**Background**

Prosthetics clinics fit many older and less active amputees who walk at home and for short distances outdoors. They need a plain, unpowered foot with a solid ankle and a cushioned heel (a SACH foot), ordered from a catalogue by size and side. This one is the right foot, size 27, with a male pyramid on top for the usual 30 mm modular leg. The maker builds prosthetic components.

**Goals**

- Carry a wearer of up to 115 kg, load included.
- Soften heel strike, with no more than 12 mm of give at the heel.
- Let the toes bend up 30 degrees at push-off and spring back.
- Let the clinic change the heel's firmness, and renew a worn outside without replacing the load-carrying parts.
- Look like a foot when the shoe is off.

**Constraints**

- Length 270 mm, for a shoe with a 10 mm heel.
- No more than 100 mm from the heel's underside to the base of the pyramid's dome.
- Mass 530 g.
- Proof load of 2,500 N on the heel and on the forefoot; twist of 50 N m about the leg.
- Pyramid to suit a receiver with four M8 set screws: head 16 mm across the flats at the top and 11.5 mm high, flats undercut by 15 degrees, on a dome 42 mm across with a 28 mm spherical radius. The receiver tilts 7 degrees each way.
- Sweat, rain and wet pavements; no upkeep by the wearer.
- 3,000 a year of this size and side.
- Moulded plastic sections over 6.5 mm come out of this shop with voids. Metal must come from the grades already in its store.

---

### From 115 kg to a moment at the ankle

The wearer weighs 115 × 9.81 = 1,130 N. With a fifth added for walking, I take 1,350 N a step. In a 270 mm foot the heel bears about 30 mm behind the pyramid's axis and the ball 134 mm ahead of it.

- Heel strike: 1,350 × 0.030 = 40 N m.
- Push-off: 1,350 × 0.134 = 181 N m. This case sizes the structure.
- Forefoot proof load: 2,500 × 0.134 = 335 N m.

A 12 mm stroke over the 164 mm between heel and ball tips the foot by 4.2 degrees. That is little enough to do without a hinge. There is no drive, bearing, cable or hose.

### A stiff beam in a soft foot

A rigid keel carries the load from heel and ball to the pyramid. A foam wedge cushions the heel, a flexible spring carries on into the toes, and a soft shell gives the foot its shape.

| Choice | Alternative | Why it loses | Chosen |
|---|---|---|---|
| Outside | Foam cast for good round the keel | A worn sole scraps the whole foot | Hollow shell that comes off |
| Keel | Cast aluminium, same shape | Density 2.7 against 1.36: about 150 g more | Ribbed glass-filled nylon |
| Keel section | Solid nylon block | About 42 mm thick, against a 6.5 mm limit | I-beam with side pockets |
| Pyramid's fixing | M10 bolt from below | An 18 mm well for its head takes 43% of the 42 mm lower flange, which is in tension | Anchor moulded into the keel |
| Toe spring | Glass-epoxy leaf, 4 mm | 2.3% strain round the keel's nose, about where it breaks | Woven belting |
| Heel cushion | Wedge bonded in | The clinic cannot change it | Wedge pressed into a cup |

### Getting 181 N m out of titanium and into nylon

The pyramid's anchor reaches about 60 mm down a round column in the keel. It bears on the nylon mainly at a front lug, about 19 mm down, and at its ball end, 52 mm down. Over that 33 mm lever the forces are about 181 / 0.033 = 5.5 kN each. Half the lever would double them.

The column is as wide as the dome, 42 mm. A 30 mm shank leaves a wall of about 6.2 mm, close to the thickest that this shop moulds soundly. The lug fills the bulky root where the keel's upper flange meets the column. The anchor is smooth, so that it does not notch the nylon. A sloping flat on its end lets the lower flange pass underneath, unbroken and 4 mm thick.

Three 6 mm cross holes fill with nylon and lock the anchor against twist and pull. At 50 N m their six shear faces, at a mean radius of 13 mm, see 50,000 / (6 × 28.3 × 13) = 23 MPa.

### The keel as an I-beam

At the column's front face the moment is 1,350 × 0.113 = 153 N m. The flanges are about 48 mm apart there, so each carries some 3.2 kN. Over 42 × 4.8 mm of lower flange that averages 16 MPa; I estimate peaks of 33 MPa nearby. The web is 2.8 mm thick, and six ribs a side stand ahead of the column.

The flanks lean in by 10 degrees, so that the keel passes the ankle opening. The nose is cored from above by five slots.

### Toes that bend without a crease

The keel's underside curves up at the nose on an 85 mm radius, through 23 degrees. Two 2 mm plies of belting are vulcanised together and wrap this rocker. Their outer face strains by 2 / 87 = 2.3% there. Past the nose's edge they bend tighter: I estimate a 37 mm radius at 30 degrees and 800 N, or about 5%. The full 1,350 N at that angle would overbend them. The keel's rocker must turn through at least 30 degrees to back them, and on a tighter radius, since at 85 mm the nose would run into the shell's roof. Angle and radius have to be worked out at 1,350 N and at the 2,500 N proof load, with a nose that still passes the ankle opening. Belting of this thickness that runs over 65 mm pulleys takes about 6%.

Bonded, the plies are four times as stiff as two loose ones. They reach 40 and 25 mm beyond the keel, so the spring softens toward the toes. A steel plate and two M4 screws clamp them. At 0.4 N m each screw pulls about 0.4 / (0.2 × 0.004) = 500 N, which holds the belting without crushing it.

### A heel that can be changed, a shell that stays on

The wedge is 13.0 mm thick in front and 27.3 mm behind. It is 1 mm a side larger than its cup in the shell, which grips it. Softer and firmer wedges have the same shape.

The shell's ankle opening is 79 by 51 mm, and the belting is 44 mm wide. A lip inside the heel closes 9 mm over a level ledge on the keel's tail. It is formed 3.5 mm too low, so it stays sprung as the wedge settles. A sock keeps keel and shell from rubbing.

### What each piece is made of

| Piece | Material | Process, and what it asks |
|---|---|---|
| Shell | Foam: integral-skin polyurethane, 0.35 g/cm³ | Foamed round a loose last, which must draw out through the ankle |
| Keel | PA6-GF30 | Injection moulded round the pyramid; even walls, 0.6 degrees of draft in the pockets |
| Pyramid | Titanium grade 2 | Turned, cross-drilled, milled; round wherever it can be |
| Heel insert | Foam: polyurethane, 0.4 g/cm³ | Moulded; 3 degrees of draft, parted on its sloping top |
| Belt plies, 2 | Rubber NBR on woven nylon | Die-cut; flat outlines |
| Clamp plate | Stainless steel 304 | Laser cut, countersunk, tumbled so that no edge cuts the belting |

At 3,000 a year the moulds for shell, keel and insert are justified. The turned pyramid needs no forging die. Bought parts are the shell's nylon knit, the sock, two M4 × 8 brass inserts and two M4 × 14 countersunk screws.

### Building and servicing it

1. Heat the pyramid, stand it in the mould and mould the keel round it.
2. Melt in the brass inserts. Vulcanise the plies together, and clamp them under the keel with plate, screws and thread lock.
3. Pull on the sock.
4. Foam the shell round the knit on its last; draw out the last.
5. Press the heel insert into its cup through the ankle.
6. Slide the unit in toe first, and roll its tail past the lip with a shoehorn.

The clinic reverses the last two steps to change the insert or the shell.

### Where it stands against the brief

| Target | Verdict |
|---|---|
| Length 270 mm, 10 mm heel | Met: 61 mm behind the axis and 209 mm ahead make 270 mm, aligned on a 10 mm heel |
| Build height up to 100 mm | Met: 88.3 mm |
| Mass 530 g | Missed: about 600 g estimated (shell 191, keel 154, pyramid 193, the rest 65) |
| 115 kg wearer | Missed at the pyramid in its present grade, and at the belting |
| 2,500 N proof | Missed at the pyramid, and at the belting until the rocker is reworked; the rest to be tested |
| 50 N m twist | To be tested; 23 MPa in the nylon pins |
| Heel give up to 12 mm | To be tested; 10.7 mm estimated |
| Toes bend 30 degrees and return | Missed at 1,350 N, which overbends the belting; return to be tested |
| Heel and outside renewable | Met by the layout; fitting force, and the lip's hold on a settled wedge, to be tested |
| Looks like a foot | Met: five toes with nails, one skin |
| Receiver fit, 7 degrees of tilt | Head and dome to the given sizes; tilt to be tested |
| Sections up to 6.5 mm | To be tested: column wall 6.4 mm at most, junctions to be cut open on first shots |
| Metal from store | Open: the stocked titanium fails at the pyramid, and the grade it needs isn't stocked |
| Sweat and rain | Materials suit, but nylon weakens as it takes up water: keel to be tested soaked. No upkeep: nothing to oil, and the screws are locked |
| 3,000 a year | Moulds and dies suit it; cycle times to be worked out |

The pyramid is the serious weakness. Its neck is 12 mm square. Bending alone would give 181,000 / 288 = 630 MPa; the dome relieves this to an estimated 275 MPa. Grade 2 yields at about that figure, and the set screws' tips press harder still. Proof load would raise the neck's stress to some 510 MPa. The same shape needs Ti-6Al-4V, at about 830 MPa, before anyone walks on it. That breaks the rule on stocked metal: will the buyer allow this one grade from outside the store?

Three other weak spots stay open:

- The sole's foam under the nose is squeezed by nearly half at push-off. Its lasting set has to be worked out, and the foam made thicker or firmer if it goes flat.
- The sole thins to about 3.6 mm at a rear corner of the clamp plate's recess, which is off the ground. If it tears in the cyclic test, the sole must be thickened there.
- The keel has least fatigue margin at the front insert. That margin has to be worked out for wet nylon before release.

The mass is about 70 g over. Will the buyer accept 600 g, or must weight come off before release?

Fatigue of pyramid, keel, belting and foam is unproven, and the foot must pass the cyclic test of ISO 22675 before anyone walks on it.

### Still a soft neck and a shallow rocker

The model that follows has neither the stronger pyramid nor the steeper rocker. Both hold up its release, as do the keel's margin in wet nylon, the fatigue test and the buyer's answers on the metal and the mass.

design.py (build123d, millimetres) builds the pieces and their assembly, and ends with product, the parts list, where each made piece names the folder of its shop programs. Its other words: bodies: what moves as one, the first standing still; joins: how the copies of a body hold; joints: a tree, each at 0 in the pose drawn; followers: pushed along until they touch; springs: their two ends; order: each copy with the way it comes from, and how far; show: about six seconds of the product at work; flexes: a piece that bends as the hinge; pushed: stays until it is moved on; slings: cloth or cord fast to two bodies; bends: pressed aside as the other moves; part_of: the larger machine; limbs: a latch, tab or flap that bends as part of its piece; carries: the load of its use; yearly: how many are made in a year; spec: the ratings, loads, sizes and flows of such a product; turn: leaves its place by turning; tools: tool points with their payload.

FILE: design.py
"""SACH prosthetic foot, right, size 27, with its pyramid moulded into its keel.

The sizes share one frame: the foot as aligned on its heel block, z along the pyramid's axis,
the toes toward -y, the big toe toward +x. STANCE lays it on heel and ball.
"""
import functools
import math

from build123d import *


# ---- Stance
HEEL_HEIGHT = 10
BUILD_HEIGHT = 88.3  # from the heel's underside to the base of the dome
BALL_Y, HEEL_Y = -134, 30  # where the sole bears
LEAN = math.degrees(math.atan2(HEEL_HEIGHT, HEEL_Y - BALL_Y))
STANCE = Pos(0, 0, BALL_Y * math.sin(math.radians(LEAN))) * Rot(-LEAN, 0, 0)

# ---- Use
WEARER_KG, STEP_N = 115, 1350
HEEL_STROKE, TOE_BEND = 12, 30  # at most: mm that the heel gives at heel strike, degrees that the toes bend up at push-off
HEEL_TIP = round(math.degrees(math.atan2(HEEL_STROKE, HEEL_Y - BALL_Y)), 1)
TOE_BREAK_Y, TOE_BREAK_Z = -137, 19  # the toes' bend, under the keel's rocker and midway through the foot

# ---- Shell. Its sections fan round the heel, from the level rim to the upright ball, and are the control net of a smooth skin.
# Row: instep point, heel or sole point, outer side and inner side (x, and % of the way from sole to instep),
# fullness of the quarters (outer top, inner top, outer bottom, inner bottom; 55 is an ellipse).
RIM_Z = 96
SKIN_ROWS = [
    ((5, -53, RIM_Z), (4, 49, RIM_Z), (-37.5, 48), (31, 57), (43, 48, 39, 44)),
    ((5, -53.5, 90), (4, 52, 82), (-36.5, 49), (32.5, 55), (46, 48, 42, 47)),
    ((3, -60, 85), (3, 64.5, 42), (-36, 54), (35, 47), (62, 48, 54, 61)),
    ((2, -67, 81.5), (1, 58, 12), (-37, 53), (36, 40), (70, 48, 62, 76)),
    ((3, -73.5, 77), (0, 23, 7), (-38, 49), (37.5, 36), (70, 49, 70, 81)),
    ((5, -83.5, 68), (-6, -25, 13), (-40, 42), (38, 34), (62, 51, 70, 76)),
    ((10, -97.5, 57), (-9, -73, 5.5), (-42, 40), (37, 36), (54, 53, 70, 66)),
    ((12, -116, 47.5), (-3, -107, 1), (-47, 38), (40, 35), (52, 57, 72, 70)),
    ((14, BALL_Y, 42), (3, BALL_Y, -1.5), (-51, 39), (43, 38), (52, 61, 72, 70)),
]
TOE_SHARES = (0, 0.38, 0.6, 0.8, 1)  # how the four lesser toes divide the outer quarter of a section
# Toe rows: roots, knuckles, nail beds, tips. All run from the little toe to the big one.
# Outer side, four valleys, inner side: (x, y, top, underside).
TOE_VALLEYS = [
    [(-51.5, -144, 16, 16), (-36, -146, 25.5, 2.5), (-20.5, -149, 31, 1), (-2.5, -152, 34.5, 0.5), (14.5, -154, 36.5, 0.5), (44.5, -155, 15.5, 15.5)],
    [(-51, -150, 14.5, 14.5), (-37.5, -154, 21.5, 4), (-21.5, -161, 27, 2.5), (-3.5, -167, 28.5, 2.5), (18, -170, 28, 3), (44.5, -173, 16, 16)],
    [(-49, -156, 12.5, 12.5), (-37.5, -161, 17.5, 5.5), (-22.5, -172, 21.5, 4.5), (-7, -183, 22.5, 5), (13, -189, 24, 6), (43, -190, 16, 16)],
    [(-48.5, -159, 11.5, 11.5), (-37.5, -164, 13.5, 8), (-24.5, -180, 15.5, 7.5), (-9.5, -190, 17.5, 9), (10, -197, 19.5, 11), (42.5, -194, 16, 16)],
]
TOE_CROWNS = [(23, 29, 33, 35.5, 35), (22.5, 28, 32, 33, 32), (19, 23.5, 26.5, 28, 32.5), (13, 14, 16.5, 19, 25)]
TOE_PADS = [(5, 2, 1, 0.5, 2), (5, 3, 2, 2, 2.5), (5, 3.5, 3.5, 4, 4.5), (8, 7, 7.5, 8, 9.5)]
TOE_TIPS = (-165.5, -179, -194.5, -203, -209)
TOE_FLANKS = (0.33, 0.18, 0.09, 0.02)  # by row: 0.33 is a flat arch, 0 has upright flanks
TOE_REACH = (0, 0, 0.3, 1)  # by row: how far the arches lean out to the tips
TOE_IN = 0.15  # slope at which the two sides run in toward the tips
TIP_LAND = 0.08  # share of the tips' height that is left as a land at the mould's seam
# Nail: centre, width, length, slope toward the tip
NAILS = [
    ((-42.5, -162.5, 16), 6, 6.5, 52),
    ((-29.5, -176, 16.5), 7, 8, 52),
    ((-16, -190.5, 19), 8.5, 10, 46),
    ((1, -197.5, 22), 12.5, 11.5, 40),
    ((28.5, -196.5, 30), 18, 15.5, 20),
]
NAIL_GROOVE, NAIL_PIVOT = 0.07, 5  # the groove's width as a share of the nail's; nail and groove are the toe's own skin, shrunk toward a point this far under it
NAIL_SCALE, GROOVE_SCALE = 0.97, 0.84
OPENING = ((3, -40, RIM_Z), (3.5, 39, RIM_Z), (-27, 48), (24, 53), (42, 48, 36, 50))
LOFT_STEPS = 5  # sections of a loft for each row
SHELL_DENSITY = 0.35  # g/cm3 with its skin: one hollow piece of microcellular polyurethane, modulus about 1.5 MPa
LINER_T, LINER_Y = 0.5, -58  # from the toes back to here a knit is foamed into its inner face, against tearing and the keel's rub
SHELF_Y, SHELF_Z = 38, 86  # the shelf at the back of the opening is the top of the heel lip
HEEL_LIP_Y, HEEL_LIP_R, HEEL_LIP_RAMP = 36, 18, 5  # the lip closes over the keel's tail, and runs out at the sides; a ramp leads the shoehorn past it
HEEL_LIP_SQUEEZE = 3.5  # the lip is drawn free, this far into the tail: it is the spring that keeps the shell tight as the heel insert settles
THROAT_Z = SHELF_Z - HEEL_LIP_RAMP  # the opening ends here, on the ceiling of the hollow
TAIL_SWING, TAIL_BACKING, CUP_Z, HOLLOW_R = 2.5, 6, 27, 2  # room for the keel's stroke behind the tail, under its backing and over the insert's cup
# The vault runs from the toe pocket, which is snug on the belting's tip, in a funnel that stands clear of the keel's nose, to the ankle
# Row: y, floor above that of the ball, outer and inner side (x), height of the sides, crown (x, z), fullness of the arch (outer, inner)
VAULT = [
    (-183.5, 0, 0, 22.5, 2, (10, 16.7), (90, 95)),
    (-167, 0, -22.5, 23, 2, (8, 21), (52, 90)),
    (-152, 0, -23, 23.5, 3, (8, 28), (62, 85)),
    (-137, 0, -23.5, 24, 6, (7, 32), (90, 84)),
    (-121, 0, -25, 27, 9, (7, 36.5), (75, 70)),
    (-106, 0, -26, 27, 12, (6, 43), (70, 66)),
    (-92, 0, -27, 27, 14, (4, 52), (63, 58)),
    (-72, 0.5, -28, 25, 14, (1, 69), (54, 48)),
    (-52, 5, -28, 24.5, 16, (1, 82), (56, 48)),
    (-28, 8, -28, 24.5, 22, (1, 90), (68, 64)),
    (-6, 10, -20, 20, 24, (0, 96), (85, 85)),
]

# ---- Pyramid: the male adapter of the 30 mm modular leg system, for a receiver with four M8 set screws
DOME_D, DOME_R, DOME_LAND, DOME_FLAT_D = 42, 28, 0.5, 22
HEAD_AF, HEAD_H, HEAD_SLOPE, HEAD_CORNER, HEAD_BREAK, NECK_R = 16, 11.5, 15, 3.2, 0.4, 3
PLINTH_AF, PLINTH_H = 17, 0.6  # the coves run out on a low square step
CENTRE_MOUTH, CENTRE_ANGLE = 9, 60
CENTRE_D, CENTRE_DEPTH, DRILL_POINT = 4, 7, 118
# The anchor reaches down the keel to carry the 180 N m of push-off. It is smooth, so that nothing notches the nylon, and tapers to a ball
STEM_D, STEM_L, STEM_END_R, STEM_LAND, STEM_ROOT_R, STEM_BLEND_R = 29.5, 63, 10.5, 1, 1.5, 10
BELLY_D, BELLY_ZS = 34.5, (-11, -17, -22)  # the belly as turned: where it starts to swell, is full, and starts to taper
SHANK_D, LUG_R, LUG_Y = 30, 12, -5.5  # it is milled back to leave the column its full wall, but for a lug that cores the root of the keel's upper flange
END_T, END_D, END_EDGE_R, END_FLANK = 4, 16.5, 5.5, 30  # a round-edged flat on the ball follows the keel's lower flange, which passes under it END_T thick
LOCK_D, LOCK_ZS = 6, (-34, -42, -50)  # solid pins of nylon run through cross holes, and lock it against twist and pull
DOME_Z = HEEL_HEIGHT + BUILD_HEIGHT  # pyramid and keel have their origin here; the anchor's heights and the next five count from it
STEM_BALL_Z = STEM_END_R - STEM_L
DOME_CENTRE_Z = DOME_LAND - math.sqrt(DOME_R**2 - (DOME_D / 2) ** 2)
FLAT_Z = DOME_CENTRE_Z + math.sqrt(DOME_R**2 - (DOME_FLAT_D / 2) ** 2)
NECK_Z = FLAT_Z + PLINTH_H + NECK_R
HEAD_Z = FLAT_Z + HEAD_H
NECK_ROOT = HEAD_AF / 2 - (HEAD_H - PLINTH_H) * math.tan(math.radians(HEAD_SLOPE))
CONE_H = (CENTRE_MOUTH - CENTRE_D) / 2 / math.tan(math.radians(CENTRE_ANGLE / 2))
POINT_H = CENTRE_D / 2 / math.tan(math.radians(DRILL_POINT / 2))

# ---- Toe belting, clamp plate and screws
# Two plies of woven nylon belting, warp lengthwise, are vulcanised together and bend as one: a stepped toe spring that spreads the load of the keel's nose
# At that thickness it is a grade for pulleys from 65 diameter
# The screws are tightened to 0.4 N m, so as not to crush it, and thread lock holds them
BELT_Z, BELT_W, PLY_T, BELT_REAR_Y = 14, 44, 2, -72
LONG_PLY_Y, SHORT_PLY_Y = -183, -168  # their tips, on the big toe's side
TIP_SWEEP, TIP_CHEEK, TIP_R, PLY_CORNER = 17, 23, 9, 6  # the tip is cut back along the lesser toes
SCREW_YS, SCREW_D, SCREW_L, SCREW_HOLE = (-93, -80), 4, 14, 4.5
SCREW_HEAD_D, SCREW_END_D, SCREW_POINT, SCREW_KEY, SCREW_SOCKET = 9, 3.2, 0.4, 2.5, 1.9
INSERT_D, INSERT_L, INSERT_WELL, BOSS_D = 5, 8, 1, 10  # heat-set insert M4 x 8, drawn at the size of its catalogue hole, which is deeper by a well for the melt
PLATE_W, PLATE_L, PLATE_T, PLATE_CORNER, PLATE_HOLE, PLATE_PLAY = 20, 28, 3, 8, 4.8, 0.5  # the heads lie flush in it, and it lies in a recess of the sole
PLATE_Y = sum(SCREW_YS) / 2
PLATE_Z = BELT_Z - PLATE_T

KEEL_W, KEEL_EDGE_R, COLUMN_ROOT_R = 43, 1.5, 5
NOSE_W, TAIL_W = 42.5, 50  # at the level of the pad, so that the lower flange keeps its width as it rises
FLANK_LEAN = 10  # the flanks lean in, so that the keel passes the ankle opening and swings under the instep
PAD_Z, DECK_Z = BELT_Z + 2 * PLY_T, 87
NOSE_Y, NOSE_H, TAIL_Y, TAIL_Z, TAIL_H = -143, 3.5, 45, 45, 9
ROCKER_Y, RAMP_Y, RAMP_R = -125, -72, 4  # the flat pad for the belting lies between them, and backs the whole clamp plate
END_R, BEND_R, LEDGE_R = 2, 30, 4
ROCKER_R, ROCKER_RISE = 85, 23  # the rocker spreads the load over the ball pad, and backs the belting through push-off, so that it does not fold over the nose's edge
NOSE_Z = PAD_Z + (ROCKER_Y - NOSE_Y) * math.tan(math.radians(ROCKER_RISE))
LEDGE_Y, LEDGE_Z = 33, TAIL_Z + TAIL_H  # the tail ends in a level ledge, on which the heel lip cannot ride off
KEEL_TOP = [(NOSE_Y, NOSE_Z + NOSE_H, END_R), (-121, 31.5, BEND_R), (-92, 45, BEND_R), (-14, DECK_Z, END_R), (2, DECK_Z, END_R), (LEDGE_Y, LEDGE_Z, LEDGE_R), (TAIL_Y, LEDGE_Z, END_R)]
KEEL_BOTTOM = [(TAIL_Y, TAIL_Z, END_R), (RAMP_Y, PAD_Z, RAMP_R), (ROCKER_Y, PAD_Z, ROCKER_R), (NOSE_Y, NOSE_Z, END_R)]
NOSE_CORNER, TAIL_CORNER, END_LAP = 16, 24, 1
FLANGE_T, WEB_T, RIB_T, POCKET_R, POCKET_FLOOR_R, POCKET_DRAFT = 4.8, 2.8, 1.8, 1, 0.6, 0.6
LOWER_FLANGE = [(RAMP_Y, FLANGE_T), (-10, FLANGE_T), (2, 5.2), (17, 4.5), (41, 3)]  # y, thickness; it swells under the anchor
TOP_FLANGE_TS, LEDGE_T = (5, 5, 5.4, 6), 3  # the upper flange, measured upright, at the corners of its line and under the ledge
POCKET_Y = -117.5  # the pockets end here; ahead of them the nose is cored from above, and stands on ribs
SLOTS, SLOT_W, SLOT_H, SLOT_PITCH, SLOT_YS, SLOT_FLOOR_T = 5, 3.6, 20, 6.7, (-137, -119.5), 4.5
RIB_YS = (-107, *SCREW_YS, RAMP_Y + 3, -52, -35)
WAIST_Z, FOOT_T = -25, 3.9  # from so far under the dome the column tapers with the anchor, to this wall round its ball
RAMP_SLOPE = (TAIL_Z - PAD_Z) / (TAIL_Y - RAMP_Y)
RAMP = Plane((0, RAMP_Y, PAD_Z), z_dir=(0, -RAMP_SLOPE, 1))  # the lower flange passes unbroken under the anchor
END_DROP = RAMP.to_local_coords(Vector(0, 0, DOME_Z + STEM_BALL_Z)).Z - END_T
END_AXIS = Axis(Vector(0, 0, STEM_BALL_Z) - RAMP.z_dir * END_DROP, RAMP.z_dir)  # of the anchor's flat, in the pyramid's own frame

# ---- Heel insert and sock
HEEL_DENSITY = 0.4  # g/cm3; modulus about 2 MPa
WEDGE_Z, WEDGE_FRONT_Y, WEDGE_CORNER, WEDGE_BACK_R, WEDGE_EDGE_R, WEDGE_DRAFT = 18, -18, 10, 21, 3, 3
WEDGE_GRIP = 1  # a side: the insert is so much larger than its cup in the shell's heel, which holds it all round
SOCK_T, SOCK_CUFF_Z = 0.5, 63
WEDGE_SQUEEZE = 0.8  # it is drawn free, this far into sock and keel; with the heel lip's squeeze that is the preload
WEDGE_TOP = RAMP.offset(WEDGE_SQUEEZE - SOCK_T)
FLOOR_Z = BELT_Z - SOCK_T


def ramp_z(y):
    """Height of the keel's sloping underside."""
    return PAD_Z + (y - RAMP_Y) * RAMP_SLOPE


def piece_of(arc, start, end):
    """The part of a cubic arc between two shares of its run."""
    def pole(*shares):
        points = arc
        for share in shares:
            points = [a + (b - a) * share for a, b in zip(points, points[1:])]
        return points[0]
    return [pole(start, start, start), pole(start, start, end), pole(start, end, end), pole(end, end, end)]


def foot_section(row, shares=(0, 1)):
    """A section as cubic arcs, the upper ones and then the lower ones, each from the outer to the inner side."""
    instep, sole, *sides, fullness = row
    instep, sole, arcs = Vector(instep), Vector(sole), []
    outer, inner = (Vector(x, *tuple(sole + (instep - sole) * share / 100)[1:]) for x, share in sides)

    def quarter(side, apex, full):
        corner = Vector(side.X, apex.Y, apex.Z)
        return [side, side + (corner - side) * full / 100, apex + (corner - apex) * full / 100, apex]

    for apex, full in ((instep, fullness[:2]), (sole, fullness[2:])):
        arcs += [piece_of(quarter(outer, apex, full[0]), *span) for span in zip(shares, shares[1:])]
        arcs.append(quarter(inner, apex, full[1])[::-1])
    return arcs


def toe_sections(valleys, crowns, pads, tips, flanks):
    """Sections through the toes: an arch over each from valley to valley, and one under it. The last is the land round the tips."""
    sections, notches = [], [valley[1] for valley in valleys[-1]]
    for row, over, under, flank, reach in zip(valleys, crowns, pads, flanks, TOE_REACH):
        arcs = []
        for column, heights in ((2, over), (3, under)):
            ends = [Vector(*valley[:2], valley[column]) for valley in row]
            for toe, (a, b) in enumerate(zip(ends, ends[1:])):
                rise = Vector(0, 0, (heights[toe] - (a.Z + b.Z) / 2) * 4 / 3)
                front, poles = (8 * tips[toe] - notches[toe] - notches[toe + 1]) / 6, []
                for near, far, side in ((a, b, -(toe == 0)), (b, a, +(toe == 4))):
                    pole = near + (far - near) * (0 if side else flank) + rise
                    poles.append(pole + Vector(side * TOE_IN, 1, 0) * (front - pole.Y) * reach)
                arcs.append([a, *poles, b])
        sections.append(arcs)
    land = [[p + (q - p) * (1 - TIP_LAND) / 2 for p, q in zip(arc, facing)] for arc, facing in zip(arcs, arcs[5:] + arcs[:5])]
    return sections + [land]


def foot_loft(rows, toes):
    """One smooth solid from the ankle to the toes' tips, through close-set sections on the rails that rows and toes control."""
    sections = [foot_section(row, TOE_SHARES) for row in rows] + toe_sections(*toes)
    spans, wires = len(sections) - 3, []
    knots = [0] * 3 + list(range(spans + 1)) + [spans] * 3
    rails = [[Edge.make_bspline(poles, knots, 3).geom_adaptor() for poles in zip(*arcs)] for arcs in zip(*sections)]
    for step in range(spans * LOFT_STEPS + 1):
        edges = [Edge.make_bezier(*(Vector(rail.Value(step / LOFT_STEPS)) for rail in arc)) for arc in rails]
        upper, lower = edges[:5], edges[5:]
        wires.append(Wire(upper + lower[::-1]))
    lands = [Face.make_surface_from_curves(*pair) for pair in zip(upper, lower)]
    return Solid(Shell([Face(wires[0]), *Shell.make_loft(wires).faces(), *lands]))


def nail_cutter(last, centre, width, length, slope):
    """What is taken off a toe to leave a domed nail in its groove."""
    plane = Plane(Pos(centre) * Rot(slope, 0, 0))
    pivot = plane.origin - plane.z_dir * NAIL_PIVOT
    w, l, groove = width / 2, length / 2, NAIL_GROOVE * width
    outline = rounded([(-w, -l, 0.4 * w), (w, -l, 0.4 * w), (w, l, 0.92 * w), (-w, l, 0.92 * w)])
    with BuildPart() as nail:
        with BuildSketch(plane):
            add(grown(outline, -groove / 2))
        extrude(amount=w, both=True)
        add(last.scale(NAIL_SCALE, about=pivot), mode=Mode.INTERSECT)
    with BuildPart() as cutter:
        with BuildSketch(plane):
            add(grown(outline, groove / 2))
        extrude(amount=0.8 * w, both=True)
        add(last.scale(GROOVE_SCALE, about=pivot), mode=Mode.SUBTRACT)
        add(nail.part, mode=Mode.SUBTRACT)
    return cutter.part


@functools.cache
def skin():
    """The foot's outer shape, with its five nails and the two treads that it stands on."""
    last = foot_loft(SKIN_ROWS, (TOE_VALLEYS, TOE_CROWNS, TOE_PADS, TOE_TIPS, TOE_FLANKS))
    with BuildPart() as foot:
        add(last)
        add([nail_cutter(last, *nail) for nail in NAILS], mode=Mode.SUBTRACT)
        split(bisect_by=Plane(STANCE.inverse()), keep=Keep.TOP)
    return foot.part


def rounded(corners):
    """A flat outline through (u, v, radius) corners."""
    with BuildSketch() as outline:
        with BuildLine():
            Polyline([corner[:2] for corner in corners], close=True)
        make_face()
        for u, v, radius in corners:
            if radius:
                fillet(outline.vertices().sort_by_distance((u, v, 0))[0], radius)
    face = outline.face()
    return face if face.normal_at().Z > 0 else -face


def grown(outline, by):
    """A flat outline, larger all round."""
    with BuildSketch() as larger:
        add(outline)
        if by:
            offset(amount=by)
    return larger.face()


def is_sharp(solid, edge):
    """Whether the two faces of an edge meet at an angle."""
    middle = edge @ 0.5
    normals = [face.normal_at(middle) for face in solid.faces() if any(edge.is_same(other) for other in face.edges())]
    return normals[0].get_angle(normals[-1]) > 1


def ply_corners(tip_y):
    half = BELT_W / 2
    return [(-half, tip_y + TIP_SWEEP, TIP_R), (TIP_CHEEK - half, tip_y, TIP_R), (half, tip_y, TIP_R), (half, BELT_REAR_Y, PLY_CORNER), (-half, BELT_REAR_Y, PLY_CORNER)]


def plan(front_y, front_r, back_y, back_r, front_w=KEEL_W, back_w=KEEL_W):
    """An outline of the keel's width, with round corners."""
    return rounded([(-front_w / 2, front_y, front_r), (front_w / 2, front_y, front_r), (back_w / 2, back_y, back_r), (-back_w / 2, back_y, back_r)])


def heel_plan(back=0):
    return plan(WEDGE_FRONT_Y, WEDGE_CORNER, TAIL_Y + back, WEDGE_BACK_R)


def beam_shape(side, by=0):
    """What lies within a side outline and the keel's leaning flanks, larger all round by so much."""
    lean = math.tan(math.radians(FLANK_LEAN))
    with BuildPart() as shape:
        with BuildSketch(Plane.XY.offset(PAD_Z - 2 * PLY_T - 1)):
            outline = plan(NOSE_Y - END_LAP - lean * NOSE_H, NOSE_CORNER, TAIL_Y + END_LAP + lean * (LEDGE_Z - PAD_Z), TAIL_CORNER, NOSE_W, TAIL_W)
            add(grown(outline, by + lean * (2 * PLY_T + 1)))
        extrude(amount=DECK_Z, taper=FLANK_LEAN)
        with BuildSketch(Plane.YZ):
            add(grown(rounded(side), by))
        extrude(amount=KEEL_W, both=True, mode=Mode.INTERSECT)
    return shape.part


def tapered_to_ball(corners, ball_r):
    """Half an outline from the dome down through (radius, z, blend) corners, and on a tangent to a ball round the anchor's end."""
    r, z, _ = corners[-1]
    lean = math.atan2(r, z - STEM_BALL_Z) - math.asin(ball_r / math.hypot(r, z - STEM_BALL_Z))
    tip_z, nose_r = STEM_BALL_Z - ball_r, ball_r - STEM_LAND / 2
    return rounded([(0, 0, 0), *corners, (ball_r * math.tan(math.pi / 4 - lean / 2), tip_z, nose_r), (0, tip_z, 0)])


def column(by=0):
    """The keel's column round the anchor, from the dome down into the lower flange."""
    waist = DOME_D / 2 - WAIST_Z * math.tan(math.radians(POCKET_DRAFT))
    with BuildPart() as shape:
        with BuildSketch(Plane.XZ.shift_origin((0, 0, DOME_Z))):
            add(tapered_to_ball([(DOME_D / 2 + by, 0, 0), (waist + by, WAIST_Z, STEM_BLEND_R)], STEM_END_R + FOOT_T + by))
        revolve()
        split(bisect_by=RAMP.offset(FLANGE_T / 2), keep=Keep.TOP)
    return shape.part


def wedge(side=0):
    """The heel insert's shape, larger by so much at its sides."""
    with BuildPart() as shape:
        with BuildSketch(Plane.XY.offset(TAIL_Z + WEDGE_SQUEEZE)):
            add(grown(heel_plan(), side))
        extrude(amount=WEDGE_Z - TAIL_Z - WEDGE_SQUEEZE, taper=WEDGE_DRAFT)
        fillet(shape.edges().group_by(Axis.Z)[0], WEDGE_EDGE_R)
        split(bisect_by=WEDGE_TOP, keep=Keep.BOTTOM)
    return shape.part


def over_plate(side, under):
    """The clamp plate's shape, larger by so much at its sides and under it."""
    with BuildPart() as shape:
        with BuildSketch(Plane.XY.offset(PLATE_Z - under)):
            with Locations((0, PLATE_Y)):
                RectangleRounded(PLATE_W + 2 * side, PLATE_L + 2 * side, PLATE_CORNER + side)
        extrude(amount=PLATE_T + under + PLY_T)
    return shape.part


@functools.cache
def envelope(by=0):
    """The shape that the sock takes round keel, belting and clamp plate."""
    with BuildPart() as shape:
        add(beam_shape([(NOSE_Y, PAD_Z, 0), *KEEL_TOP, *KEEL_BOTTOM[:2]], by))
        add([column(by), over_plate(by, by)])
        for plies, tip_y in enumerate((LONG_PLY_Y, SHORT_PLY_Y), 1):
            with BuildSketch(Plane.XY.offset(BELT_Z - by)):
                add(grown(rounded(ply_corners(tip_y)), by))
            extrude(amount=plies * PLY_T + 2 * by)
    return shape.part


def opening():
    """The outline of the ankle opening."""
    with BuildSketch() as outline:
        with BuildLine():
            for arc in foot_section(OPENING):
                Bezier([(pole.X, pole.Y) for pole in arc])
        make_face()
    return outline.face()


@functools.cache
def well():
    """The ankle opening, with the shelf and ramp of the heel lip."""
    with BuildPart() as shape:
        with BuildSketch(Plane.XY.offset(THROAT_Z - 1)):
            add(opening())
        extrude(amount=RIM_Z + 2 - THROAT_Z)
        with BuildSketch(Plane.YZ):
            Polygon((HEEL_LIP_Y, CUP_Z), (TAIL_Y, CUP_Z), (TAIL_Y, SHELF_Z), (SHELF_Y, SHELF_Z), (HEEL_LIP_Y, THROAT_Z + 1), align=None)
        extrude(amount=KEEL_W, both=True, mode=Mode.SUBTRACT)
    return shape.part


def vault(by=0):
    """The hollow of the forefoot and instep, larger all round by so much: arches on a flat floor."""
    with BuildPart() as shape:
        for y, rise, outer, inner, height, (crown_x, crown_z), fullness in VAULT:
            floor, side_z, crown = FLOOR_Z + rise - by, FLOOR_Z + rise + height, (crown_x, crown_z + by)
            with BuildSketch(Plane.XZ.offset(by * (y == VAULT[0][0]) - y)):
                with BuildLine():
                    feet = []
                    for x, way, full in ((outer - by, 1, fullness[0] / 100), (inner + by, -1, fullness[1] / 100)):
                        feet.append((x + way * min(height / 2 + by, 3 * HOLLOW_R), floor))
                        Bezier(feet[-1], (x, floor), (x, side_z))
                        Bezier((x, side_z), (x, side_z + (crown[1] - side_z) * full), (crown_x + (x - crown_x) * full, crown[1]), crown)
                    Line(*feet)
                make_face()
        loft(ruled=True)
    return shape.part


def heel_room():
    """Where the keel's column and tail go, and the heel insert bulges. Its sides are the cheeks that hold the keel; its step is the heel lip."""
    back_y, lip_z = TAIL_Y + SOCK_T, LEDGE_Z + SOCK_T - HEEL_LIP_SQUEEZE
    side = rounded([
        (-KEEL_W, CUP_Z, 0), (back_y + TAIL_SWING + 1, CUP_Z, 0), (back_y + TAIL_SWING + 1, TAIL_Z - HEEL_STROKE, 0),
        (back_y, LEDGE_Z - TAIL_BACKING, 0), (back_y, lip_z, HOLLOW_R), (-KEEL_W, lip_z, 0),
    ])
    with BuildPart() as room:
        with BuildSketch(Plane.YZ):
            add(side)
        extrude(amount=KEEL_W, both=True)
        with BuildSketch():
            add(grown(heel_plan(TAIL_SWING), SOCK_T))
        extrude(amount=RIM_Z, mode=Mode.INTERSECT)
        with BuildSketch(Plane.XY.offset(TAIL_Z)):
            add(grown(plan(WEDGE_FRONT_Y, WEDGE_CORNER, HEEL_LIP_Y - SOCK_T, HEEL_LIP_R), SOCK_T))
        extrude(amount=RIM_Z - TAIL_Z)
    return room.part


@functools.cache
def hollow():
    """The shape of the shell's last: vault, heel room, the cup for the heel insert and the recess for the clamp plate."""
    with BuildPart() as room:
        add([vault(), heel_room(), wedge(-WEDGE_GRIP), over_plate(SOCK_T + PLATE_PLAY, SOCK_T)])
        split(bisect_by=Plane.XY.offset(THROAT_Z), keep=Keep.BOTTOM)
    return room.part


@functools.cache
def lined_last():
    """The last with the knit pulled over its forepart."""
    with BuildPart() as last:
        add([vault(LINER_T), over_plate(SOCK_T + PLATE_PLAY + LINER_T, SOCK_T + LINER_T)])
        split(bisect_by=Plane.XZ.offset(-LINER_Y), keep=Keep.TOP)
        add(hollow())
    return last.part


def make_shell():
    with BuildPart() as shell:
        add(skin())
        add(lined_last() + well(), mode=Mode.SUBTRACT)
    return shell.part


def make_shell_liner():
    """A knitted tube with a closed toe, as it lies on the last."""
    with BuildPart() as liner:
        add(lined_last())
        add(hollow(), mode=Mode.SUBTRACT)
    return liner.part


def neck_profile():
    """Two opposite flats of the pyramid, each with its cove."""
    half = [(DOME_D, -STEM_L, 0), (DOME_D, FLAT_Z + PLINTH_H, 0), (NECK_ROOT, FLAT_Z + PLINTH_H, NECK_R), (HEAD_AF / 2, HEAD_Z, 0)]
    return rounded(half + [(-u, z, radius) for u, z, radius in reversed(half)])


def turned_profile():
    """Half the section of the turned blank: anchor and dome."""
    swell = [(d / 2, z, STEM_BLEND_R) for d, z in zip((STEM_D, BELLY_D, BELLY_D), BELLY_ZS)]
    with BuildSketch() as turned:
        with BuildLine():
            Polyline((0, FLAT_Z), (0, 0), (DOME_D / 2, 0), (DOME_D / 2, DOME_LAND))
            RadiusArc((DOME_D / 2, DOME_LAND), (DOME_FLAT_D / 2, FLAT_Z), -DOME_R)
            Line((DOME_FLAT_D / 2, FLAT_Z), (0, FLAT_Z))
        make_face()
        add(tapered_to_ball([(STEM_D / 2, 0, 0), *swell], STEM_END_R))
        fillet(turned.vertices().sort_by_distance((STEM_D / 2, 0, 0))[0], STEM_ROOT_R)
    return turned.face()


def anchor_plan():
    """The anchor seen along its axis: the round shank, drawn out in front to the lug."""
    lean = math.asin((SHANK_D / 2 - LUG_R) / -LUG_Y)
    side = Vector(math.cos(lean), -math.sin(lean))
    shank, lug = side * SHANK_D / 2, Vector(0, LUG_Y) + side * LUG_R
    with BuildSketch() as outline:
        with BuildLine():
            ThreePointArc(shank, (0, SHANK_D / 2), (-shank.X, shank.Y))
            Line((-shank.X, shank.Y), (-lug.X, lug.Y))
            ThreePointArc((-lug.X, lug.Y), (0, LUG_Y - LUG_R), lug)
            Line(lug, shank)
        make_face()
    return outline.face()


@functools.cache
def make_pyramid():
    with BuildPart() as pyramid:
        with BuildSketch(Plane.XZ):
            add(turned_profile())
        revolve()
        # The belly is cut back to the shank at both sides and behind
        with BuildSketch(Plane.XY.offset(-2 * STEM_ROOT_R)):
            Circle(DOME_D / 2)
            add(anchor_plan(), mode=Mode.SUBTRACT)
        extrude(amount=-STEM_L, mode=Mode.SUBTRACT)
        # The sloping flat on the anchor's end
        with BuildSketch(Plane(END_AXIS.position, x_dir=(1, 0, 0), z_dir=Vector(1, 0, 0).cross(END_AXIS.direction))):
            add(rounded([(0, 0, 0), (END_D / 2, 0, END_EDGE_R), (END_D / 2 + DOME_Z * math.tan(math.radians(END_FLANK)), DOME_Z, 0), (0, DOME_Z, 0)]))
        revolve(axis=END_AXIS, mode=Mode.INTERSECT)
        # Head: a square plinth and a rounded square, then the four undercut flats and the centre hole
        with BuildSketch(Plane.XY.offset(FLAT_Z)):
            Rectangle(PLINTH_AF, PLINTH_AF)
            Circle(DOME_FLAT_D / 2, mode=Mode.INTERSECT)
        extrude(amount=NECK_Z - FLAT_Z)
        with BuildSketch(Plane.XY.offset(NECK_Z)):
            RectangleRounded(HEAD_AF, HEAD_AF, HEAD_CORNER)
        extrude(amount=HEAD_Z - NECK_Z)
        chamfer(pyramid.edges().group_by(Axis.Z)[-1], HEAD_BREAK)
        for plane in (Plane.XZ, Plane.YZ):
            with BuildSketch(plane):
                add(neck_profile())
            extrude(amount=DOME_D, both=True, mode=Mode.INTERSECT)
        with BuildSketch(Plane.XZ):
            with Locations((0, HEAD_Z)):
                Polygon((0, 0), (0, -CENTRE_DEPTH - POINT_H), (CENTRE_D / 2, -CENTRE_DEPTH), (CENTRE_D / 2, -CONE_H), (CENTRE_MOUTH / 2, 0), align=None)
        revolve(mode=Mode.SUBTRACT)
        # Cross holes
        with Locations([Plane.YZ.shift_origin((0, 0, z)) for z in LOCK_ZS]):
            Hole(LOCK_D / 2)
    return pyramid.part


def keel_pockets():
    """The pockets on the +x side, between flanges and ribs, round the column and the screw bosses."""
    upper = [(y, z - depth, 0) for (y, z, _), depth in zip(KEEL_TOP[1:], TOP_FLANGE_TS)]
    lower = [(KEEL_TOP[1][0], PAD_Z + FLANGE_T, 0), *((y, ramp_z(y) + thickness, 0) for y, thickness in LOWER_FLANGE)]
    tail = [(y, LEDGE_Z - LEDGE_T, 0) for y in (LEDGE_Y - LEDGE_T / 2, LOWER_FLANGE[-1][0])]
    with BuildPart() as pockets:
        with BuildSketch(Plane.YZ.offset(KEEL_W / 2 + 2)):
            add(rounded(upper + tail + lower[::-1]))
            with Locations((POCKET_Y, 0)):
                Rectangle(RIM_Z, RIM_Z, align=(Align.MAX, Align.MIN), mode=Mode.SUBTRACT)
            offset(amount=-POCKET_R, kind=Kind.INTERSECTION)
            with Locations([(y, 0) for y in RIB_YS]):
                Rectangle(RIB_T + 2 * POCKET_R, 2 * RIM_Z, mode=Mode.SUBTRACT)
            offset(amount=POCKET_R)
        extrude(amount=(WEB_T - KEEL_W) / 2 - 2, taper=POCKET_DRAFT)
        fillet(pockets.edges().group_by(Axis.X)[0], POCKET_FLOOR_R)
        with Locations([(0, y) for y in SCREW_YS]):
            Cylinder(BOSS_D / 2, 2 * RIM_Z, mode=Mode.SUBTRACT)
    return pockets.part


def nose_slots():
    """The slots that core the nose, down to a floor that rises with the rocker."""
    front, back = SLOT_YS
    with BuildPart() as slots:
        with BuildSketch(Plane.XY.offset(PAD_Z)):
            with Locations((0, (front + back) / 2)):
                with GridLocations(SLOT_PITCH, 0, SLOTS, 1):
                    SlotOverall(back - front, SLOT_W, rotation=90)
        extrude(amount=SLOT_H, taper=-POCKET_DRAFT)
        split(bisect_by=Plane((0, back, PAD_Z + SLOT_FLOOR_T), z_dir=(0, (NOSE_Z - PAD_Z) / (back - NOSE_Y), 1)), keep=Keep.TOP)
    return slots.part


@functools.cache
def keel_body():
    """Beam and column, without their holes."""
    pockets = keel_pockets()
    with BuildPart() as body:
        add(beam_shape(KEEL_TOP + KEEL_BOTTOM))
        fillet([edge for edge in body.edges() if is_sharp(body.part, edge)], KEEL_EDGE_R)
        add([pockets, pockets.mirror(Plane.YZ)], mode=Mode.SUBTRACT)
        add(column())
        fillet([edge for edge in body.edges(Select.NEW) if edge.center().Y < 0 and edge.center().Z > DECK_Z - FLANGE_T - KEEL_EDGE_R], COLUMN_ROOT_R)
        add(nose_slots(), mode=Mode.SUBTRACT)
    return body.part


@functools.cache
def keel_pins():
    """The seats of the threaded inserts, cored right through."""
    with BuildPart() as pins:
        with Locations([(0, y, PAD_Z) for y in SCREW_YS]):
            Cylinder(INSERT_D / 2, 2 * (INSERT_L + INSERT_WELL))
        with BuildSketch(Plane.XY.offset(PAD_Z + INSERT_L)):
            with Locations([(0, y) for y in SCREW_YS]):
                Circle(SCREW_HOLE / 2)
        extrude(amount=4 * INSERT_L, taper=POCKET_DRAFT)
    return pins.part


@functools.cache
def make_keel():
    with BuildPart() as keel:
        with Locations((0, 0, -DOME_Z)):
            add(keel_body())
            add(keel_pins(), mode=Mode.SUBTRACT)
        # The pyramid's anchor stands in the mould
        add(make_pyramid(), mode=Mode.SUBTRACT)
    return keel.part


def belt_ply(tip_y):
    with BuildPart() as ply:
        with BuildSketch():
            add(rounded(ply_corners(tip_y)))
            with Locations([(0, y) for y in SCREW_YS]):
                Circle(SCREW_HOLE / 2, mode=Mode.SUBTRACT)
        extrude(amount=PLY_T)
    return ply.part


def make_long_belt_ply():
    return belt_ply(LONG_PLY_Y)


def make_short_belt_ply():
    return belt_ply(SHORT_PLY_Y)


def make_clamp_plate():
    with BuildPart() as plate:
        with BuildSketch():
            RectangleRounded(PLATE_W, PLATE_L, PLATE_CORNER)
        extrude(amount=PLATE_T)
        with Locations(-Plane.XY):
            with Locations([(0, y - PLATE_Y) for y in SCREW_YS]):
                CounterSinkHole(PLATE_HOLE / 2, SCREW_HEAD_D / 2, counter_sink_angle=90)
    return plate.part


def make_heel_insert():
    return wedge()


def make_sock():
    with BuildPart() as sock:
        add(envelope(SOCK_T))
        add(envelope(), mode=Mode.SUBTRACT)
        split(bisect_by=Plane.XY.offset(SOCK_CUFF_Z), keep=Keep.BOTTOM)
    return sock.part


def make_belt_screw():
    """ISO 10642 M4 x 14."""
    with BuildPart() as screw:
        with BuildSketch(Plane.XZ):
            Polygon((0, 0), (0, -SCREW_L), (SCREW_END_D / 2, -SCREW_L), (SCREW_D / 2, SCREW_POINT - SCREW_L), (SCREW_D / 2, (SCREW_D - SCREW_HEAD_D) / 2), (SCREW_HEAD_D / 2, 0), align=None)
        revolve()
        with BuildSketch():
            RegularPolygon(SCREW_KEY / 2, 6, major_radius=False)
        extrude(amount=-SCREW_SOCKET, mode=Mode.SUBTRACT)
    return screw.part


def make_threaded_insert():
    """Brass heat-set insert M4 x 8."""
    with BuildPart() as insert:
        with BuildSketch():
            Circle(INSERT_D / 2)
            Circle(SCREW_D / 2, mode=Mode.SUBTRACT)
        extrude(amount=-INSERT_L)
    return insert.part


def standing(x, y, z):
    """A point of the aligned foot, where it lies when the foot stands."""
    return list((STANCE * Pos(x, y, z)).position)


UP, FORWARD = list(Plane(STANCE).z_dir), list(-Plane(STANCE).y_dir)
DOWN = [-v for v in UP]
PLIES = ["Long belt ply-1", "Short belt ply-1"]
SCREWS = ["Belt screw with thread lock-1", "Belt screw with thread lock-2"]
INSERTS = ["Threaded insert-1", "Threaded insert-2"]

if __name__ == "__main__":
    screw, insert = make_belt_screw(), make_threaded_insert()
    assembly = Compound(children=[
        STANCE * make_shell(),  # Shell-1
        STANCE * make_shell_liner(),  # Shell liner-1
        STANCE * Pos(0, 0, DOME_Z) * make_keel(),  # Keel-1
        STANCE * Pos(0, 0, DOME_Z) * make_pyramid(),  # Pyramid-1
        STANCE * make_heel_insert(),  # Heel insert-1
        STANCE * make_sock(),  # Sock-1
        STANCE * Pos(0, 0, BELT_Z) * make_long_belt_ply(),  # Long belt ply-1
        STANCE * Pos(0, 0, BELT_Z + PLY_T) * make_short_belt_ply(),  # Short belt ply-1
        STANCE * Pos(0, PLATE_Y, PLATE_Z) * make_clamp_plate(),  # Clamp plate-1
        *[STANCE * Pos(0, y, PAD_Z) * Rot(180, 0, 0) * insert for y in SCREW_YS],  # Threaded insert
        *[STANCE * Pos(0, y, PLATE_Z) * Rot(180, 0, 0) * screw for y in SCREW_YS],  # Belt screw with thread lock
    ])

TOE_BOX = [[-60, -215, -5], [50, TOE_BREAK_Y, 45]]
FOAM_BEND = {"box": TOE_BOX, "at": standing(0, TOE_BREAK_Y, TOE_BREAK_Z), "axis": [-1, 0, 0], "range": [0, TOE_BEND]}
PLY_BEND = {"box": TOE_BOX, "at": standing(0, TOE_BREAK_Y, BELT_Z + PLY_T / 2), "axis": [-1, 0, 0], "range": [-HEEL_TIP - 1, TOE_BEND + 2]}
STEP = [
    {"move": {"heel": HEEL_TIP}, "seconds": 0.6},  # heel strike
    {"move": {"heel": 0}, "seconds": 0.7},  # mid-stance
    {"move": {"toes": TOE_BEND}, "seconds": 1},  # push-off
    {"move": {"toes": 0}, "seconds": 0.7},  # swing
]

product = {
    "name": "SACH prosthetic foot with pyramid",
    "yearly": 3000,  # an estimate, for this size and side
    "part_of": "leg prosthesis",
    "pieces": {
        # Integral-skin polyurethane, foamed to SHELL_DENSITY
        "Shell": {"folder": "shell", "material": "foam", "finish": "#f5c382 plastic"},
        # The foam soaks into the knit, and gives it the shell's colour
        "Shell liner": {"bought": "nylon stockinette with closed toe, 50 wide", "material": "fabric", "finish": "#f5c382 fabric", "grams": 4},
        "Pyramid": {"folder": "pyramid", "material": "titanium grade 2", "finish": "stainless steel"},
        "Keel": {"folder": "keel", "material": "PA6-GF30", "finish": "black plastic"},
        # Microcellular polyurethane, foamed to HEEL_DENSITY; a softer and a firmer grade are packed with it
        "Heel insert": {"folder": "heel_insert", "material": "foam", "finish": "grey foam"},
        "Long belt ply": {"folder": "long_belt_ply", "material": "rubber NBR", "finish": "#c9c48a fabric"},
        "Short belt ply": {"folder": "short_belt_ply", "material": "rubber NBR", "finish": "#c9c48a fabric"},
        "Clamp plate": {"folder": "clamp_plate", "material": "stainless steel 304", "finish": "stainless steel"},
        "Sock": {"bought": "knitted polyethylene foot sock, size 27", "material": "fabric", "finish": "black fabric", "grams": 8},
        "Threaded insert": {"bought": "INSERT M4x8"},
        "Belt screw with thread lock": {"bought": "ISO10642 M4x14", "finish": "stainless steel"},
    },
    "bodies": {
        "shell": ["Shell-1", "Shell liner-1", "Heel insert-1"],
        "keel": ["Keel-1", "Pyramid-1", "Sock-1", "Clamp plate-1", *PLIES, *INSERTS, *SCREWS],
    },
    # The threaded inserts are knurled and melted in
    # The plies are buffed, coated with nitrile tie cement over the whole short ply, laid on two pins through their holes, and cured in a hot press
    "joins": [
        ["Shell-1", "Shell liner-1", "overmould"], ["Keel-1", "Pyramid-1", "overmould"], ["Heel insert-1", "Shell-1", "press"],
        *([insert, "Keel-1", "press"] for insert in INSERTS), [*PLIES, "glue"],
    ],
    # There is no pin: the keel rocks on the belting under its nose and squeezes the heel insert, which is its own stop
    # Pitch and roll, 7 degrees each way about the dome's centre, are set and locked by the leg's receiver, which is no part of the foot
    "joints": [
        {"name": "heel", "type": "hinge", "on": "shell", "moves": "keel", "at": standing(0, BALL_Y, BELT_Z), "axis": [-1, 0, 0], "range": [0, HEEL_TIP], "flexes": "Long belt ply-1"},
    ],
    "springs": [{"copy": "Heel insert-1", "from": ["shell", standing(0, HEEL_Y, WEDGE_Z)], "to": ["keel", standing(0, HEEL_Y, ramp_z(HEEL_Y))]}],
    # The ground bends the toes up, and their sole pushes the plies round the keel's rocker. All bend over a length, not at a line
    "limbs": [
        {"name": "toes", "of": "Shell-1", **FOAM_BEND},
        {"name": "long ply", "of": "Long belt ply-1", **PLY_BEND},
        {"name": "short ply", "of": "Short belt ply-1", **PLY_BEND},
    ],
    # The long ply's tip is snug in the toe pocket, and goes with it both ways; the short ply, bonded to it, follows
    "followers": [
        {"joint": "long ply", "between": ["long ply", "toes"], "pushed": True},
        {"joint": "short ply", "between": ["short ply", "long ply"], "toward": -1},
    ],
    # The liner sinks with the foam under it where the clamp bears
    "bends": [["Shell liner-1", piece] for piece in ("Keel-1", "Clamp plate-1", *PLIES, *SCREWS)],
    # Both knits fold as heel and toes move. The sock is only stretched over the unit
    "slings": [["Sock-1", "keel", "long ply"], ["Shell liner-1", "shell", "toes"]],
    "order": [
        {"group": "toe belting", "steps": [{"put": ["Long belt ply-1"]}, {"put": ["Short belt ply-1"], "from": UP, "travel": 20}]},
        {"group": "inner unit", "steps": [
            {"put": ["Pyramid-1"]},
            {"put": ["Keel-1"], "from": DOWN, "travel": STEM_L + 5},  # moulded round the anchor, not pushed on
            {"put": INSERTS, "from": DOWN, "travel": 20},
            {"put": ["@toe belting"], "from": DOWN, "travel": 20},
            {"put": ["Clamp plate-1"], "from": DOWN, "travel": 20},
            {"put": SCREWS, "from": DOWN, "travel": 25},
            {"put": ["Sock-1"], "from": FORWARD, "travel": 240},
        ]},
        {"put": ["Shell liner-1"]},
        {"put": ["Shell-1"], "from": DOWN, "travel": 100},  # foamed round the liner, not pushed on
        {"put": ["Heel insert-1"], "from": UP, "travel": 80},
        # Toe first at 45 degrees, flattening as it goes; a shoehorn then rolls the tail down past the heel lip
        {"put": ["@inner unit"], "turn": {"at": standing(0, NOSE_Y, PAD_Z), "axis": [1, 0, 0], "angle": 15}, "path": [[0, 50, 15], [0, 100, 110]]},
    ],
    "show": STEP * 2,
    # The foot has no tool: the pyramid takes the wearer's weight, through the dome and its four flats
    "tools": [{"on": "Pyramid-1", "at": standing(0, 0, DOME_Z + FLAT_Z), "payload_kg": WEARER_KG}],
    "carries": [{"on": ["Pyramid-1"], "newtons": STEP_N}],
    "spec": {"size": [270, None, None], "grams": 530},
}
